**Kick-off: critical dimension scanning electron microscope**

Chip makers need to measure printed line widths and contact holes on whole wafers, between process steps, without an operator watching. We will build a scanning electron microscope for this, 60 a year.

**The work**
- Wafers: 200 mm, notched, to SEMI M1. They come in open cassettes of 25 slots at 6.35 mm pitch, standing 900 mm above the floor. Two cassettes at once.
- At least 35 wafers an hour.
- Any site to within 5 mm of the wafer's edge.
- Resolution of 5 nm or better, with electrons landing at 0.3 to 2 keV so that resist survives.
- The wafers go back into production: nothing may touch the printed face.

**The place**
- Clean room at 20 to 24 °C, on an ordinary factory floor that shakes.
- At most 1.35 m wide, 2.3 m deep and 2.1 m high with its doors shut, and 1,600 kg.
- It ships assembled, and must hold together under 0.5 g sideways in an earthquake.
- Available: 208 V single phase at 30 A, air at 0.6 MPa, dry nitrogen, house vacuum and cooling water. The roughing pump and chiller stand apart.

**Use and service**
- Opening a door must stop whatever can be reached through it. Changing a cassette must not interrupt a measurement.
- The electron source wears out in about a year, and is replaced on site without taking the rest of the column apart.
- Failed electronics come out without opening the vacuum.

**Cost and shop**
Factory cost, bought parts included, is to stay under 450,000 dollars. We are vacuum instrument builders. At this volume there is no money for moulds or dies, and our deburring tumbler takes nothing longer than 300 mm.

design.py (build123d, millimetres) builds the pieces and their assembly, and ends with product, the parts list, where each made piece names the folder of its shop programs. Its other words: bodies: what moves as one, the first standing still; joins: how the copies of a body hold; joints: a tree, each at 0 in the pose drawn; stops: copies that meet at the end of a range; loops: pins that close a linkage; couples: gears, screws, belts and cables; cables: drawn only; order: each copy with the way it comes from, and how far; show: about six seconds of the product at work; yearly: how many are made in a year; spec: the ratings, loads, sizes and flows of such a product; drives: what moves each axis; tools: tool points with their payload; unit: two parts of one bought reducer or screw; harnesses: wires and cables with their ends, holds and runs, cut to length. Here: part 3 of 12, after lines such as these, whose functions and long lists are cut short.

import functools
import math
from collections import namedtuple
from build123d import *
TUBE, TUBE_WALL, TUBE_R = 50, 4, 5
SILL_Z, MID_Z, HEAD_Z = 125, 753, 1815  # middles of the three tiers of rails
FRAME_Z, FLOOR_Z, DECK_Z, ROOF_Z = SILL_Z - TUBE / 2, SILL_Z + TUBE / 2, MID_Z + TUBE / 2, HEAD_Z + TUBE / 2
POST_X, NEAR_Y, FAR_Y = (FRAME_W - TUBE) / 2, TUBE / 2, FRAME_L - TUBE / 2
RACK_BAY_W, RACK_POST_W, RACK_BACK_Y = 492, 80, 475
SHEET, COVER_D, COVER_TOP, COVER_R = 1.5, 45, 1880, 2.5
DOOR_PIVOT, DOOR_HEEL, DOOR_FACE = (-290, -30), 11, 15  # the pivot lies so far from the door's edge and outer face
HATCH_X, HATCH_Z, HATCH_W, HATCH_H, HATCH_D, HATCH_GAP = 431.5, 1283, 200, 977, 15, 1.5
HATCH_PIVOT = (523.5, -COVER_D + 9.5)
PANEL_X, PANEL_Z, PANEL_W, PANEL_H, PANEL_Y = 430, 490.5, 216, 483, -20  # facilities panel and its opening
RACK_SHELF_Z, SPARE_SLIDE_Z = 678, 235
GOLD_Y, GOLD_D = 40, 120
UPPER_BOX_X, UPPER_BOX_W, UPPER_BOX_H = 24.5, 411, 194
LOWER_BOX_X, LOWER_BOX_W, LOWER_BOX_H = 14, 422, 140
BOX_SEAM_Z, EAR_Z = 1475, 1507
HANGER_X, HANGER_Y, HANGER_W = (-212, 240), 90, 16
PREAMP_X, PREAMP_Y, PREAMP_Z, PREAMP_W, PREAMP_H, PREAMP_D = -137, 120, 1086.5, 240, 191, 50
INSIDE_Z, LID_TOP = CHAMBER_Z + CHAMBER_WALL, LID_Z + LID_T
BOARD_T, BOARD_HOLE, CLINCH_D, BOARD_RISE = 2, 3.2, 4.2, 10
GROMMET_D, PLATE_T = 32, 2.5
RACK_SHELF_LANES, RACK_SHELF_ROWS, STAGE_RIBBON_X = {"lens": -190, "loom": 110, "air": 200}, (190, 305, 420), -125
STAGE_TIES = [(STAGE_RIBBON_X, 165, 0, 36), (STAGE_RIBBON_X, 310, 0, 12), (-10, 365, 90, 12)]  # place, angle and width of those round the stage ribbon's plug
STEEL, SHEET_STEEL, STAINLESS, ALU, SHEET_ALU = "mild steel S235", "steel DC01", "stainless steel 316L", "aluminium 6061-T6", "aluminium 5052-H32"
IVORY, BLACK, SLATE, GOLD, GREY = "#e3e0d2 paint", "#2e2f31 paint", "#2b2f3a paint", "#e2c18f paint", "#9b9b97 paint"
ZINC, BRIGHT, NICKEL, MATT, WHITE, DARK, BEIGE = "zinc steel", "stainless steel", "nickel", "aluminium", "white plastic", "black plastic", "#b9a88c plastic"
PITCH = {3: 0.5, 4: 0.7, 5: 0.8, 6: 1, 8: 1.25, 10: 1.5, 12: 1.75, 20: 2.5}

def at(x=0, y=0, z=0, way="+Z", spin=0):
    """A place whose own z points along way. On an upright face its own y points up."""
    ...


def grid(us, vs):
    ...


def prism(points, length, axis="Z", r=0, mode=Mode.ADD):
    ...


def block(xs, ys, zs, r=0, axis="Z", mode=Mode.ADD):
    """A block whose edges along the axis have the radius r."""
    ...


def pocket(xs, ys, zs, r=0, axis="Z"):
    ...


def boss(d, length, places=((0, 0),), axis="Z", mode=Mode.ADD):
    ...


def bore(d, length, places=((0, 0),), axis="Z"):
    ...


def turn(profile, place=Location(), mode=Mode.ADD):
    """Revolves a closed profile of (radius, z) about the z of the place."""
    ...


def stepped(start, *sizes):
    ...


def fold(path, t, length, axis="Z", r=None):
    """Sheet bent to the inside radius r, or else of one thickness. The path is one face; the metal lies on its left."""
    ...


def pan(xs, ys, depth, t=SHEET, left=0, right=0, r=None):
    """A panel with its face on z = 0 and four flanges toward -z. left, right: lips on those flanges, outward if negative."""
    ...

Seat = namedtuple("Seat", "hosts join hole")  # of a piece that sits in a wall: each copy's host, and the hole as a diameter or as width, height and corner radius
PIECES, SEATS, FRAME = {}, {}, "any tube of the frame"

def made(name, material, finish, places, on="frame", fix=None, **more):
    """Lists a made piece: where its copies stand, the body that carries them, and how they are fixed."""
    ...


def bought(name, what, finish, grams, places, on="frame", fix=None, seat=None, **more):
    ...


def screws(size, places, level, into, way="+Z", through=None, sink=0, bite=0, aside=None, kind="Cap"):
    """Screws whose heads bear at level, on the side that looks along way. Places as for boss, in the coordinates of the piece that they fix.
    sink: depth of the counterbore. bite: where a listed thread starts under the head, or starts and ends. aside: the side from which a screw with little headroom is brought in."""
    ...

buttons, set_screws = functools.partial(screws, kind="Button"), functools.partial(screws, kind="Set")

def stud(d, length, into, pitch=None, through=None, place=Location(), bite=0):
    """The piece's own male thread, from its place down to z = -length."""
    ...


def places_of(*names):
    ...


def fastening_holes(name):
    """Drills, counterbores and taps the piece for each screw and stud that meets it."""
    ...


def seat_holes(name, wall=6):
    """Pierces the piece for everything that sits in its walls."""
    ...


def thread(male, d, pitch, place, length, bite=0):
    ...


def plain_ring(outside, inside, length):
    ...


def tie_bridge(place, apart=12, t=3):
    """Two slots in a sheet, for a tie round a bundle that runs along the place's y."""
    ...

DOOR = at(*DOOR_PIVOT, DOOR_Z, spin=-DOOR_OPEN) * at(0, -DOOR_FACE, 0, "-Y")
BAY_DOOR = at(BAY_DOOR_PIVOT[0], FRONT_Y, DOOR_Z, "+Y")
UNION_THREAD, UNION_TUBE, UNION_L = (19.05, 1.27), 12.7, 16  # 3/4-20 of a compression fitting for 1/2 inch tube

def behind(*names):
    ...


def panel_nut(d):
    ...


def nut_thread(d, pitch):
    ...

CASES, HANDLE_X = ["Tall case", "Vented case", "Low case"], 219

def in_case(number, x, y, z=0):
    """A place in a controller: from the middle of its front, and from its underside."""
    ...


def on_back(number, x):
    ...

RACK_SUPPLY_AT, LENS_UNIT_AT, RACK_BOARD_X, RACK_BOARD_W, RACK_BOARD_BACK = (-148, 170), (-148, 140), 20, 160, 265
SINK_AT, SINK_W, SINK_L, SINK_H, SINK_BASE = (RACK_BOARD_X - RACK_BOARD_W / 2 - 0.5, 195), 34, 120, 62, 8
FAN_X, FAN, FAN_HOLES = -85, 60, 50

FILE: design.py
@bought("Rack fan", "axial fan 60 x 25, 24 V 2 W", DARK, 65, on_back(1, FAN_X) * Pos(0, 0, -SHEET))
def make_rack_fan():  # draws air from the panel's vent through the heat sink
    with BuildPart() as p:
        block(FAN, FAN, (-25, 0), r=4)
        bore(FAN - 3, (-25, 0))
        boss(24, (-23, 0))
        block(FAN - 2, 3, (-3, 0))
        block(3, FAN - 2, (-3, 0))
        with Locations(*(Rot(0, 0, 360 * k / 7) * Pos(19, 0, -13) * Rot(50, 0, 0) for k in range(7))):
            Box(16.5, 13, 1)
        fastening_holes("Rack fan")
    return p.part


def snap_in_socket(w, h, depth, plug):
    """For an opening of w by h, with its plug in place. The ramps of its two barbs grip sheet of 1.5 to 2.5."""
    barb = [(h / 2, 0.3 - SHEET), (h / 2 + 0.6, -3), (h / 2, -8)]
    with BuildPart() as p:
        block(w, h, (-depth, 0), r=1)
        block(w + 4, h + 4, (0, 2.5), r=2)
        prism(barb + [(-y, z) for y, z in barb[::-1]], 8, "X")
        block(w - 3, 17, (2.5, plug - 14), r=3)
        boss(16, (plug - 14, plug))
    return p.part


RACK_INLET_X, INLET_DEPTH, SOCKET_DEPTH, REAR_PLUG_L = -165, 22, 14, 42
OUTPUT_X, LINK_X, SECOND_OUTPUT_X = 0, 75, 150  # sockets on a controller's back


@bought("Rack inlet", "snap-in mains inlet IEC 60320 C14 with fuse 2 A, and its plug, 250 V", DARK, 45, [on_back(k, RACK_INLET_X) for k in range(3)], seat=Seat(CASES, "snap", (27.2, 31.2, 1)))
def make_rack_inlet():
    return snap_in_socket(27, 31, INLET_DEPTH, REAR_PLUG_L)


RACK_SOCKETS = [(0, LINK_X), (1, LINK_X), (2, LINK_X), (1, OUTPUT_X), (1, SECOND_OUTPUT_X), (2, OUTPUT_X)]


@bought("Rear socket", "snap-in panel connector, 9 poles 600 V 5 A, with its plug", WHITE, 25, [on_back(*spot) for spot in RACK_SOCKETS] + [at(202, GOLD_Y + GOLD_D, BOX_SEAM_Z - LOWER_BOX_H / 2, "+Y")],
        seat=Seat([CASES[k] for k, _ in RACK_SOCKETS] + ["Lower box"], "snap", (22.2, 22.2, 1)))
def make_rear_socket():
    return snap_in_socket(22, 22, SOCKET_DEPTH, REAR_PLUG_L)


@bought("Voltage socket", "push-pull high-voltage socket M16, 12 kV, with its plug", BRIGHT, 70, [on_back(k, SECOND_OUTPUT_X) for k in (0, 2)], fix=stud(16, SOCKET_DEPTH, "Panel nut M16", 1, tuple(CASES)))
def make_voltage_socket():
    with BuildPart() as p:
        stepped(-SOCKET_DEPTH, (16, 0), (20, 4), (17, 8), (19, 28), (15, REAR_PLUG_L))
    return p.part


@bought("Panel nut M16", "panel nut M16x1", ZINC, 4, behind("Cam latch housing", "Voltage socket"), on=["hatch"] * 2 + ["frame"] * 2, threads=nut_thread(16, 1))
def make_panel_nut_m16():
    return panel_nut(16)


@bought("Union nut", "bulkhead nut 3/4-20, stainless", BRIGHT, 6, behind("Foreline bulkhead"), threads=nut_thread(*UNION_THREAD))
def make_union_nut():
    return panel_nut(UNION_THREAD[0])


@made("Rack shelf", SHEET_STEEL, ZINC, at(0, 248, RACK_SHELF_Z), fix=[buttons("M4x8", grid(300, [-9]), s * (RACK_BAY_W / 2 - SHEET), FRAME, way) for s, way in ((1, "-X"), (-1, "+X"))])
def make_rack_shelf():
    with BuildPart() as p:
        pan(RACK_BAY_W, 394, 14.5)
        for x, y, spin, apart in [(x, y, 0, 12) for x in RACK_SHELF_LANES.values() for y in RACK_SHELF_ROWS] + STAGE_TIES:
            tie_bridge(places_of("Rack shelf")[0].inverse() * at(x, y, RACK_SHELF_Z, spin=spin), apart)
        fastening_holes("Rack shelf")
    return p.part


@bought("Spare slide", "outer member of a telescopic slide 45 x 400 with end brackets", BRIGHT, 330, [at(s * RACK_BAY_W / 2, 248, SPARE_SLIDE_Z, way) for s, way in ((-1, "+X"), (1, "-X"))], fix=buttons("M4x8", grid(340, 0), SHEET, FRAME))
def make_spare_slide():
    deep, face = 23, 205
    with BuildPart() as p:
        fold([(-14, deep), (-22.5, deep), (-22.5, 0), (22.5, 0), (22.5, deep), (14, deep)], SHEET, 400, "X")
        for s, way in ((1, "+X"), (-1, "-X")):
            fold([(s * (face - 25), deep), (s * face, deep), (s * face, 6)][::s], 2, 36, "Y")
            case_screws([at(s * (face + 2), y, 12, way) for y in (-10, 10)], 7)
        fastening_holes("Spare slide")
    return p.part


LOOSE_PLUG = at(6, 165, FLOOR_Z + SHEET + 15, spin=13) * at(way="-Y")


@bought("Spare plug", "push-pull high-voltage plug 30 mm", BRIGHT, 160, LOOSE_PLUG)
def make_spare_plug():
    with BuildPart() as p:
        stepped(0, (18, 20), (30, 48), (26, 56), (30, 84), (24, 108))
        bore(17, (98, 108))
    return p.part


# ---------------------------------------------------------------- column electronics, hung from the head rail

UPPER_BOX_Z, LOWER_BOX_Z = BOX_SEAM_Z + UPPER_BOX_H / 2, BOX_SEAM_Z - LOWER_BOX_H / 2
BOX_TOP, BOX_BOTTOM, BOX_MID_Y = BOX_SEAM_Z + UPPER_BOX_H, BOX_SEAM_Z - LOWER_BOX_H, GOLD_Y + GOLD_D / 2
RAIL_UNDER = HEAD_Z - TUBE / 2
SPIGOT_D, SPIGOT_L = 12.5, 6  # a connector's insulator, through the wall
DSUB_CUTOUT, DSUB_SCREWS, BNC_THREAD = (19.8, 11.2, 3), grid(25, 0), (9.525, 0.794)  # IEC 60807-3 shell E; 3/8-32
DSUB_C_MORE = 38.5  # shell C, with 37 contacts, is so much longer


@made("Upper box", SHEET_ALU, GOLD, at(UPPER_BOX_X, GOLD_Y + GOLD_D, UPPER_BOX_Z, "+Y"))
def make_upper_box():
    with BuildPart() as p:
        pan(UPPER_BOX_W, UPPER_BOX_H, GOLD_D - SHEET, 2, left=18, right=18)
        seat_holes("Upper box")
        fastening_holes("Upper box")
    return p.part


@made("Upper box cover", SHEET_ALU, GOLD, at(UPPER_BOX_X, GOLD_Y, UPPER_BOX_Z, "-Y"), fix=buttons("M4x8", grid(UPPER_BOX_W - 20, UPPER_BOX_H - 20)[1:], 0, "Upper box"))
def make_upper_box_cover():
    with BuildPart() as p:
        block(UPPER_BOX_W, UPPER_BOX_H - 1, (-SHEET, 0), r=2)
        fastening_holes("Upper box cover")
    return p.part


@made("Lower box", SHEET_ALU, GOLD, at(LOWER_BOX_X, GOLD_Y + GOLD_D, LOWER_BOX_Z, "+Y"), fix=buttons("M4x8", grid(320, (-30, -90)), LOWER_BOX_H / 2 - 2, "Upper box", "-Y"))
def make_lower_box():
    with BuildPart() as p:
        pan(LOWER_BOX_W - 2 * SHEET, LOWER_BOX_H, GOLD_D - SHEET, 2)
        bore(GROMMET_D + 8, (LOWER_BOX_H / 2 - 2, LOWER_BOX_H / 2), [(LOWER_BOX_X - UPPER_BOX_X, -GOLD_D / 2)], "Y")
        seat_holes("Lower box")
        fastening_holes("Lower box")
    return p.part


@made("Lower box cover", SHEET_ALU, GOLD, at(LOWER_BOX_X, GOLD_Y - 2, LOWER_BOX_Z, "-Y"), fix=[buttons("M3x6", grid(90, [-14]), s * LOWER_BOX_W / 2, "Lower box", way) for s, way in ((-1, "-X"), (1, "+X"))])
def make_lower_box_cover():
    with BuildPart() as p:
        fold([(LOWER_BOX_W / 2, -22), (LOWER_BOX_W / 2, 0), (-LOWER_BOX_W / 2, 0), (-LOWER_BOX_W / 2, -22)], SHEET, LOWER_BOX_H - 1, "Y")
        fastening_holes("Lower box cover")
    return p.part


@made("Hanger block", ALU, GREY, [at(x + s * (21 + HANGER_W / 2), 0, RAIL_UNDER) for x, s in zip(HANGER_X, (1, -1))], fix=screws("M6x25", [(0, NEAR_Y)], -15, FRAME, "-Z"))
def make_hanger_block():
    with BuildPart() as p:
        prism([(0, 0), (0, -15), (HANGER_Y - 20, -15, 5.5), (HANGER_Y - 20, -43), (HANGER_Y + 20, -43), (HANGER_Y + 20, 0)], 42, "X")  # inside corner rounded for the cutter
        fastening_holes("Hanger block")
    return p.part


HANGER_L = RAIL_UNDER - EAR_Z - 5


@made("Hanger", ALU, GREY, [at(x, HANGER_Y, EAR_Z, spin=spin) for x, spin in zip(HANGER_X, (180, 0))], fix=screws("M5x25", grid(20, [HANGER_L - 18]), HANGER_W / 2 - 6, "Hanger block", "+X", sink=6))
def make_hanger():
    with BuildPart() as p:
        block(HANGER_W, 40, (0, HANGER_L))
        fastening_holes("Hanger")
    return p.part


EAR_X = (UPPER_BOX_X - UPPER_BOX_W / 2, UPPER_BOX_X + UPPER_BOX_W / 2)
EAR_REACH = [abs(x - hanger) for x, hanger in zip(EAR_X, HANGER_X)]


def ear_fixings(reach):
    return [buttons("M4x8", grid(56, [18]), 2, "Upper box", "+X"), screws("M5x12", grid([reach], 22), -2, "Hanger", "-Z")]


def box_ear(name, reach, notch=0):
    with BuildPart() as p:
        fold([(0, 28), (0, -2), (reach, -2)], 2, 70, "Y")
        if notch:  # for a hanger that stands close to the box
            pocket((0, 5), notch, (-2, 28))
        fastening_holes(name)
    return p.part


@made("Left box ear", SHEET_ALU, GOLD, at(EAR_X[0], HANGER_Y, EAR_Z, spin=180), fix=ear_fixings(EAR_REACH[0]))
def make_left_box_ear():
    return box_ear("Left box ear", 42)


@made("Right box ear", SHEET_ALU, GOLD, at(EAR_X[1], HANGER_Y, EAR_Z), fix=ear_fixings(EAR_REACH[1]))
def make_right_box_ear():
    return box_ear("Right box ear", 29, 42)


@bought("Terminal block", "two-tier feed-through terminal block, 8 poles, 300 V 15 A", "#c9cbcc plastic", 160, at(168, 88, BOX_TOP), fix=buttons("M3x6", grid(82, 0), 3, "Upper box"), seat=Seat(["Upper box"], None, SPIGOT_D + 0.5))
def make_terminal_block():
    poles = [8.4 * (k - 3.5) for k in range(8)]
    with BuildPart() as p:
        prism([(-22, 0), (22, 0), (22, 44), (12, 48), (12, 68), (-12, 68), (-12, 48), (-22, 44)], 71, "X")
        block(92, 16, (0, 3), r=3)
        boss(SPIGOT_D, (-SPIGOT_L, 0))
        bore(5, (-22, -14), grid(poles, (16, 30)), "Y")
        bore(5, (60, 68), grid(poles, 0))
        fastening_holes("Terminal block")
    return p.part


DUCT_FLOOR_Z, DUCT_TIES = ROOF_Z - 53 + SHEET, (-120, 160)  # tie slots


@made("Cable duct", SHEET_ALU, "#8d8784 paint", at(20, 175, ROOF_Z), fix=buttons("M3x6", grid(280, [37]), -SHEET, "Column roof", "-Z"))
def make_cable_duct():
    with BuildPart() as p:
        fold([(-25, -8), (-25, -53), (25, -53), (25, -SHEET), (46, -SHEET)], SHEET, 334, "X")
        for x in DUCT_TIES:
            tie_bridge(at(x - 20, 0, DUCT_FLOOR_Z - ROOF_Z, spin=90))
        fastening_holes("Cable duct")
    return p.part


# ---------------------------------------------------------------- preamplifier box on the chamber lid

PREAMP = at(PREAMP_X, PREAMP_Y, PREAMP_Z, "-Y")
PREAMP_SCREWS = grid(208, 155)
PREAMP_FLOOR, PREAMP_BOSS_H, PREAMP_BOARD_Y, PREAMP_BOARD_HOLES = 5 - PREAMP_D, 5, 14, grid(130, 90)
PREAMP_BOSSES = (PREAMP_FLOOR + 2, PREAMP_FLOOR + 2 + PREAMP_BOSS_H)


@made("Preamplifier case", ALU, "#34342f paint", PREAMP * Pos(0, 0, -2))
def make_preamplifier_case():
    x, y, u, v = PREAMP_W / 2 - 4, PREAMP_H / 2 - 4, PREAMP_W / 2 - 23, PREAMP_H / 2 - 25
    with BuildPart() as p:
        block(PREAMP_W, PREAMP_H, (2 - PREAMP_D, 0), r=4)
        prism([(-u, -y), (u, -y), (u, -v), (x, -v), (x, v), (u, v), (u, y), (-u, y), (-u, v), (-x, v), (-x, -v), (-u, -v)], (PREAMP_FLOOR + 2, 0), r=8, mode=Mode.SUBTRACT)
        boss(8, PREAMP_BOSSES, [(x, y + PREAMP_BOARD_Y) for x, y in PREAMP_BOARD_HOLES])
        seat_holes("Preamplifier case")
        fastening_holes("Preamplifier case")
    return p.part


@made("Preamplifier lid", SHEET_ALU, "#34342f paint", PREAMP, fix=buttons("M4x8", PREAMP_SCREWS, 0, "Preamplifier case"))
def make_preamplifier_lid():
    with BuildPart() as p:
        block(PREAMP_W, PREAMP_H, (-2, 0), r=4)
        fastening_holes("Preamplifier lid")
    return p.part


@made("Preamplifier bracket", SHEET_ALU, MATT, at(PREAMP_X, PREAMP_Y + PREAMP_D, LID_TOP),
      fix=[screws("M5x12", grid(120, [78]), 3, "Chamber lid"), buttons("M4x8", grid(120, (30, 90)), 3, "Preamplifier case", "+Y")])
def make_preamplifier_bracket():
    with BuildPart() as p:
        fold([(0, 105), (0, 0), (92, 0)], 3, 160, "X")
        fastening_holes("Preamplifier bracket")
    return p.part


def on_preamp(x, way):
    return at(x, PREAMP_Y + PREAMP_D / 2, PREAMP_Z + (PREAMP_H / 2 if way == "+Z" else -PREAMP_H / 2), way)


PLUG_L, COAX_L = 48, 36  # from a panel to the back of a D-sub plug, and of a BNC plug
SUPPLY_X, SUPPLY_Y = -143, 1453  # far corner of the gun supply
PLUG_HOSTS = ("Preamplifier case", "Upper box", "Lower box", "Gun supply")


def case_screws(places, d=6):
    """The cross-recessed pan heads of a bought unit's own case screws."""
    for place in places:
        turn([(0, -0.5), (d / 2, -0.5), (d / 2, d / 3, d / 4), (0, d / 3)], place)
        add([place * Rot(0, 0, spin) * Pos(-d / 4, -d / 16, d / 8) * Solid.make_box(d / 2, d / 8, d / 4) for spin in (0, 90)], mode=Mode.SUBTRACT)


def jack_screws(more):
    return [(x + math.copysign(more / 2, x), y) for x, y in DSUB_SCREWS]


def dsub_plug(more=0):
    """Socket and hooded plug, so much longer than shell E."""
    m = more / 2
    with BuildPart() as p:
        block(33 + more, 15, (0, 8), r=2)
        prism([(-8 - m, -5.3), (8 + m, -5.3), (9.9 + m, 5.3), (-9.9 - m, 5.3)], (-SPIGOT_L, 0), r=3)
        prism([(-9.5 - m, 8), (9.5 + m, 8), (9.5 + m, 36), (5 + m / 2, 48), (-5 - m / 2, 48), (-9.5 - m, 36)], 15, "Y")
        case_screws([at(x, y, 28, "+Y" if y > 0 else "-Y") for x, y in grid(11 + more, 15)], 4)
        boss(3, (-4, 0), jack_screws(more))
        boss(3, (8, 36), jack_screws(more))  # thumb screws, as long as the hood
        boss(5, (36, 46), jack_screws(more))
        for x, _ in jack_screws(more):
            pocket((x - 0.4, x + 0.4), 5, (45, 46))
    return p.part


@bought("Signal plug", "D-sub socket, shell E, with its plug in a metal hood and two captive M3 jack screws", NICKEL, 35, [on_preamp(-223, "+Z") * Rot(0, 0, 90), on_preamp(-160, "+Z"), on_preamp(-121, "+Z"), on_preamp(-137, "-Z"), at(37, 75, BOX_TOP),
        at(-80, BOX_MID_Y, BOX_BOTTOM, "-Z"), at(SUPPLY_X, SUPPLY_Y - 36, 262, "+X", 90)], fix=[stud(3, 4, PLUG_HOSTS, place=Pos(x, y), bite=(0, 2)) for x, y in DSUB_SCREWS],
        seat=Seat(["Preamplifier case"] * 4 + ["Upper box", "Lower box", "Gun supply"], None, DSUB_CUTOUT))
def make_signal_plug():
    return dsub_plug()


@bought("Column plug", "D-sub socket, shell C, 37 contacts, with its plug in a metal hood and two captive M3 jack screws", NICKEL, 95, at(118, BOX_MID_Y, BOX_BOTTOM, "-Z", 90),
        fix=[stud(3, 4, "Lower box", place=Pos(x, y), bite=(0, 2)) for x, y in jack_screws(DSUB_C_MORE)], seat=Seat(["Lower box"], None, (DSUB_CUTOUT[0] + DSUB_C_MORE, *DSUB_CUTOUT[1:])))
def make_column_plug():  # 23 contacts for the column, 6 for the camera, and 8 left empty round the 250 V leads
    return dsub_plug(DSUB_C_MORE)


@bought("Coaxial plug", "BNC bulkhead socket with its plug", NICKEL, 22, [on_preamp(-197, "+Z"), on_preamp(-50, "+Z"), on_preamp(-173, "-Z"), on_preamp(-73, "-Z"), at(-160, 120, BOX_TOP), at(-135, 120, BOX_TOP)],
        fix=stud(BNC_THREAD[0], 8, PLUG_HOSTS, BNC_THREAD[1], bite=(0, 2)))
def make_coaxial_plug():
    with BuildPart() as p:
        stepped(-8, (BNC_THREAD[0], 0), (13, 3), (10, 9), (14.5, 24), (9, 36))
    return p.part


@bought("Power plug", "circular power connector 45 mm with its socket", DARK, 120, at(LOWER_BOX_X - LOWER_BOX_W / 2 + SHEET, 90, 1400, "-X"), fix=stud(22, 8, "Lower box", 0.75, bite=(0, 2)))
def make_power_plug():
    with BuildPart() as p:
        stepped(-8, (22, 0), (40, 8), (48, 34), (26, 46))
    return p.part


@bought("Bias module", "bipolar high-voltage module 24 V to 300 V, 1 W", MATT, 45, PREAMP * Pos(0, -62, PREAMP_FLOOR), fix=buttons("M3x6", grid(54, 0), 3.5, "Preamplifier case"))
def make_bias_module():  # for the control electrode
    with BuildPart() as p:
        block(62, 24, (0, 3.5), r=3)
        block(46, 24, (0, 13), r=1)
        fastening_holes("Bias module")
    return p.part


# ---------------------------------------------------------------- circuit boards

Board = namedtuple("Board", "host place w h holes headers")
Header = namedtuple("Header", "x y poles series", defaults=["XH"])  # lies along x, with its middle at x, y
LENS_CONTROLS = {"coarse": (4, 3), "fine": (19, 3), "switch": (32, 2, "PH"), "lamp": (46, 2)}  # x, poles and series of a row's headers
LENS_CHANNELS = ("objective", "condenser", "deflection")


def rack_board(number, h, headers):
    return Board(CASES[number], in_case(number, RACK_BOARD_X, RACK_BOARD_BACK - h / 2, BOARD_RISE), RACK_BOARD_W, h, grid(130, h - 10), headers)


def box_board(host, x, z, w, h, headers):
    return Board(host, at(x, GOLD_Y + GOLD_D - BOARD_RISE, z, "-Y"), w, h, grid((20 - w / 2, 0, w / 2 - 20), h - 10), headers)


BOARDS = {
    "Detector board": rack_board(0, 100, {"supply": (-50, 42, 2), "link": (48, 42, 5), "voltage lamp": (-50, -42, 2), "lamp": (26, -42, 2), "module": (47, -42, 6)}),
    "Lens board": rack_board(1, 140, {"supply": (-52, 62, 2), "remote": (-38, 62, 3), "fan": (-24, 62, 2), "objective": (-8, 62, 2, "VH"), "link": (26, 62, 5), "condenser": (50, 62, 2, "VH"),
                                      **{f"{channel} {control}": (x, -42 - 10 * row, *plug) for row, channel in enumerate(LENS_CHANNELS) for control, (x, *plug) in LENS_CONTROLS.items()}}),
    "Filter board": rack_board(2, 100, {"supply": (-50, 42, 2), "coils": (-24, 42, 2, "VH"), "link": (48, 42, 5), "module": (8, -42, 6), "voltage lamp": (36, -42, 2, "PH"), "lamp": (50, -42, 2)}),
    "Scan board": box_board("Upper box", UPPER_BOX_X, UPPER_BOX_Z, 280, 130, {"video": (-128, 22, 2), "level": (-128, 42, 2), "control": (12.5, 46, 9), "supply": (120, 46, 2), "deflection": (0, -46, 10), "lamp": (40, -46, 2)}),
    "Deflection board": box_board("Lower box", LOWER_BOX_X, LOWER_BOX_Z, 330, 116, {"supply": (-152, -5, 3), "scan": (UPPER_BOX_X - LOWER_BOX_X, 42, 10), "plates": (104, -44, 16)}),
    "Preamplifier board": Board("Preamplifier case", PREAMP * Pos(0, PREAMP_BOARD_Y, PREAMP_FLOOR + PREAMP_BOSS_H), 176, 106, PREAMP_BOARD_HOLES,
                                {"supply": (-78, 42, 2, "PH"), "monitor": (-52, 42, 2), "link": (-23, 42, 5), "image": (16, 42, 3), "level": (78, 42, 2), "video": (-36, -44, 2), "bias": (0, -44, 4), "detector": (52, -44, 2)}),
}
TRANSISTOR_BACK, TRANSISTOR_HOLE_Z, LEG_PITCH = 3, 17, 2.54  # TO-220F
TRANSISTORS = [(SINK_AT[0] + TRANSISTOR_BACK - RACK_BOARD_X, y) for y in (25, -25)]


def board(name):
    """Lists a board, screwed to its stand-offs or to the bosses of a milled case."""
    host, place, _, _, holes, _ = BOARDS[name]
    return made(name, "FR4", "#1d6b3c plastic", place, fix=buttons("M3x6", holes, BOARD_T, host if host == "Preamplifier case" else "Standoff"))


def bare_board(name, leg_holes=()):
    _, _, w, h, holes, _ = BOARDS[name]
    with BuildPart() as p:
        block(w, h, (0, BOARD_T))
        bore(BOARD_HOLE, (0, BOARD_T), holes)
        if leg_holes:
            bore(1.2, (0, BOARD_T), leg_holes)
    return p.part


@board("Detector board")
def make_detector_board():
    return bare_board("Detector board")


@board("Lens board")
def make_lens_board():
    return bare_board("Lens board", [(x, y + k * LEG_PITCH) for x, y in TRANSISTORS for k in (-1, 0, 1)])


@board("Filter board")
def make_filter_board():
    return bare_board("Filter board")


@board("Scan board")
def make_scan_board():
    return bare_board("Scan board")


@board("Deflection board")
def make_deflection_board():
    return bare_board("Deflection board")


@board("Preamplifier board")
def make_preamplifier_board():
    return bare_board("Preamplifier board")


STANDOFFS = [(host, place * Pos(x, y, -BOARD_RISE)) for host, place, _, _, holes, _ in BOARDS.values() if host != "Preamplifier case" for x, y in holes]


@bought("Standoff", "STANDOFF M3x10", ZINC, 0, [place for _, place in STANDOFFS], seat=Seat([host for host, _ in STANDOFFS], "press", CLINCH_D), threads=[thread(False, 3, PITCH[3], at(z=BOARD_RISE), BOARD_RISE)])
def make_standoff():
    return plain_ring(CLINCH_D, 3, (0, BOARD_RISE))


def sink_section():
    """An upright base with a foot and six fins, as (x, z)."""
    fins = [corner for z in range(SINK_H, SINK_BASE + 2, -9) for corner in ((-SINK_BASE, z), (-SINK_W, z), (-SINK_W, z - 2), (-SINK_BASE, z - 2))]
    return [(0, 0), (0, SINK_H), *fins[1:], (-SINK_BASE, SINK_BASE), (-SINK_W, SINK_BASE), (-SINK_W, 0)]


@made("Heat sink", ALU, "black paint", in_case(1, *SINK_AT, SHEET))
def make_heat_sink():  # 24 W at 1.3 K/W in the fan's draught
    with BuildPart() as p:
        prism(sink_section(), SINK_L, "Y")
        fastening_holes("Heat sink")
    return p.part


@bought("Pass transistor", "MOSFET IRF540N in an isolated TO-220F, 100 V 20 A", DARK, 2, [BOARDS["Lens board"].place * Pos(x, y, BOARD_T) for x, y in TRANSISTORS], fix=buttons("M3x8", [(0, TRANSISTOR_HOLE_Z)], 0, "Heat sink", "+X"))
def make_pass_transistor():
    with BuildPart() as p:
        prism([(-TRANSISTOR_BACK, 4), (1.6, 4), (1.6, 13), (0, 13), (0, 20), (-TRANSISTOR_BACK, 20)], 10, "Y")
        for y in (-LEG_PITCH, 0, LEG_PITCH):
            boss(1.1, (-BOARD_T - 1, 0), [(0, y)])
            boss(1.5, (0, 4), [(0, y)])
        fastening_holes("Pass transistor")
    return p.part


# ---------------------------------------------------------------- earth points

EARTH_STUDS = [*(in_case(k, -188, 275) * Rot(0, 0, 90) for k in range(3)), at(HATCH_X + HATCH_W / 2, HATCH_PIVOT[1], 1380, "-X", 180), at(470, PANEL_Y, 430, "+Y"),
               DOOR * at(90, SHEET, -DOOR_FACE, "-Y", -90), BAY_DOOR * at(-90, SHEET, -DOOR_FACE, "-Y", 90)]


@bought("Earth stud", "STUD M4x10", ZINC, 0, EARTH_STUDS, seat=Seat([*CASES, "Hatch", "Facilities panel", "Service door", "Bay door"], "press", 4), on=["frame"] * 3 + ["hatch", "frame", "service door", "bay door"])
def make_earth_stud():
    with BuildPart() as p:
        turn([(0, 0), (2, 0), (2, 9.5), (1.55, 10), (0, 10)])
    return p.part


LOCK_NUT_THREAD, LOCK_NUT_H = 3.2, 5  # ISO 10511
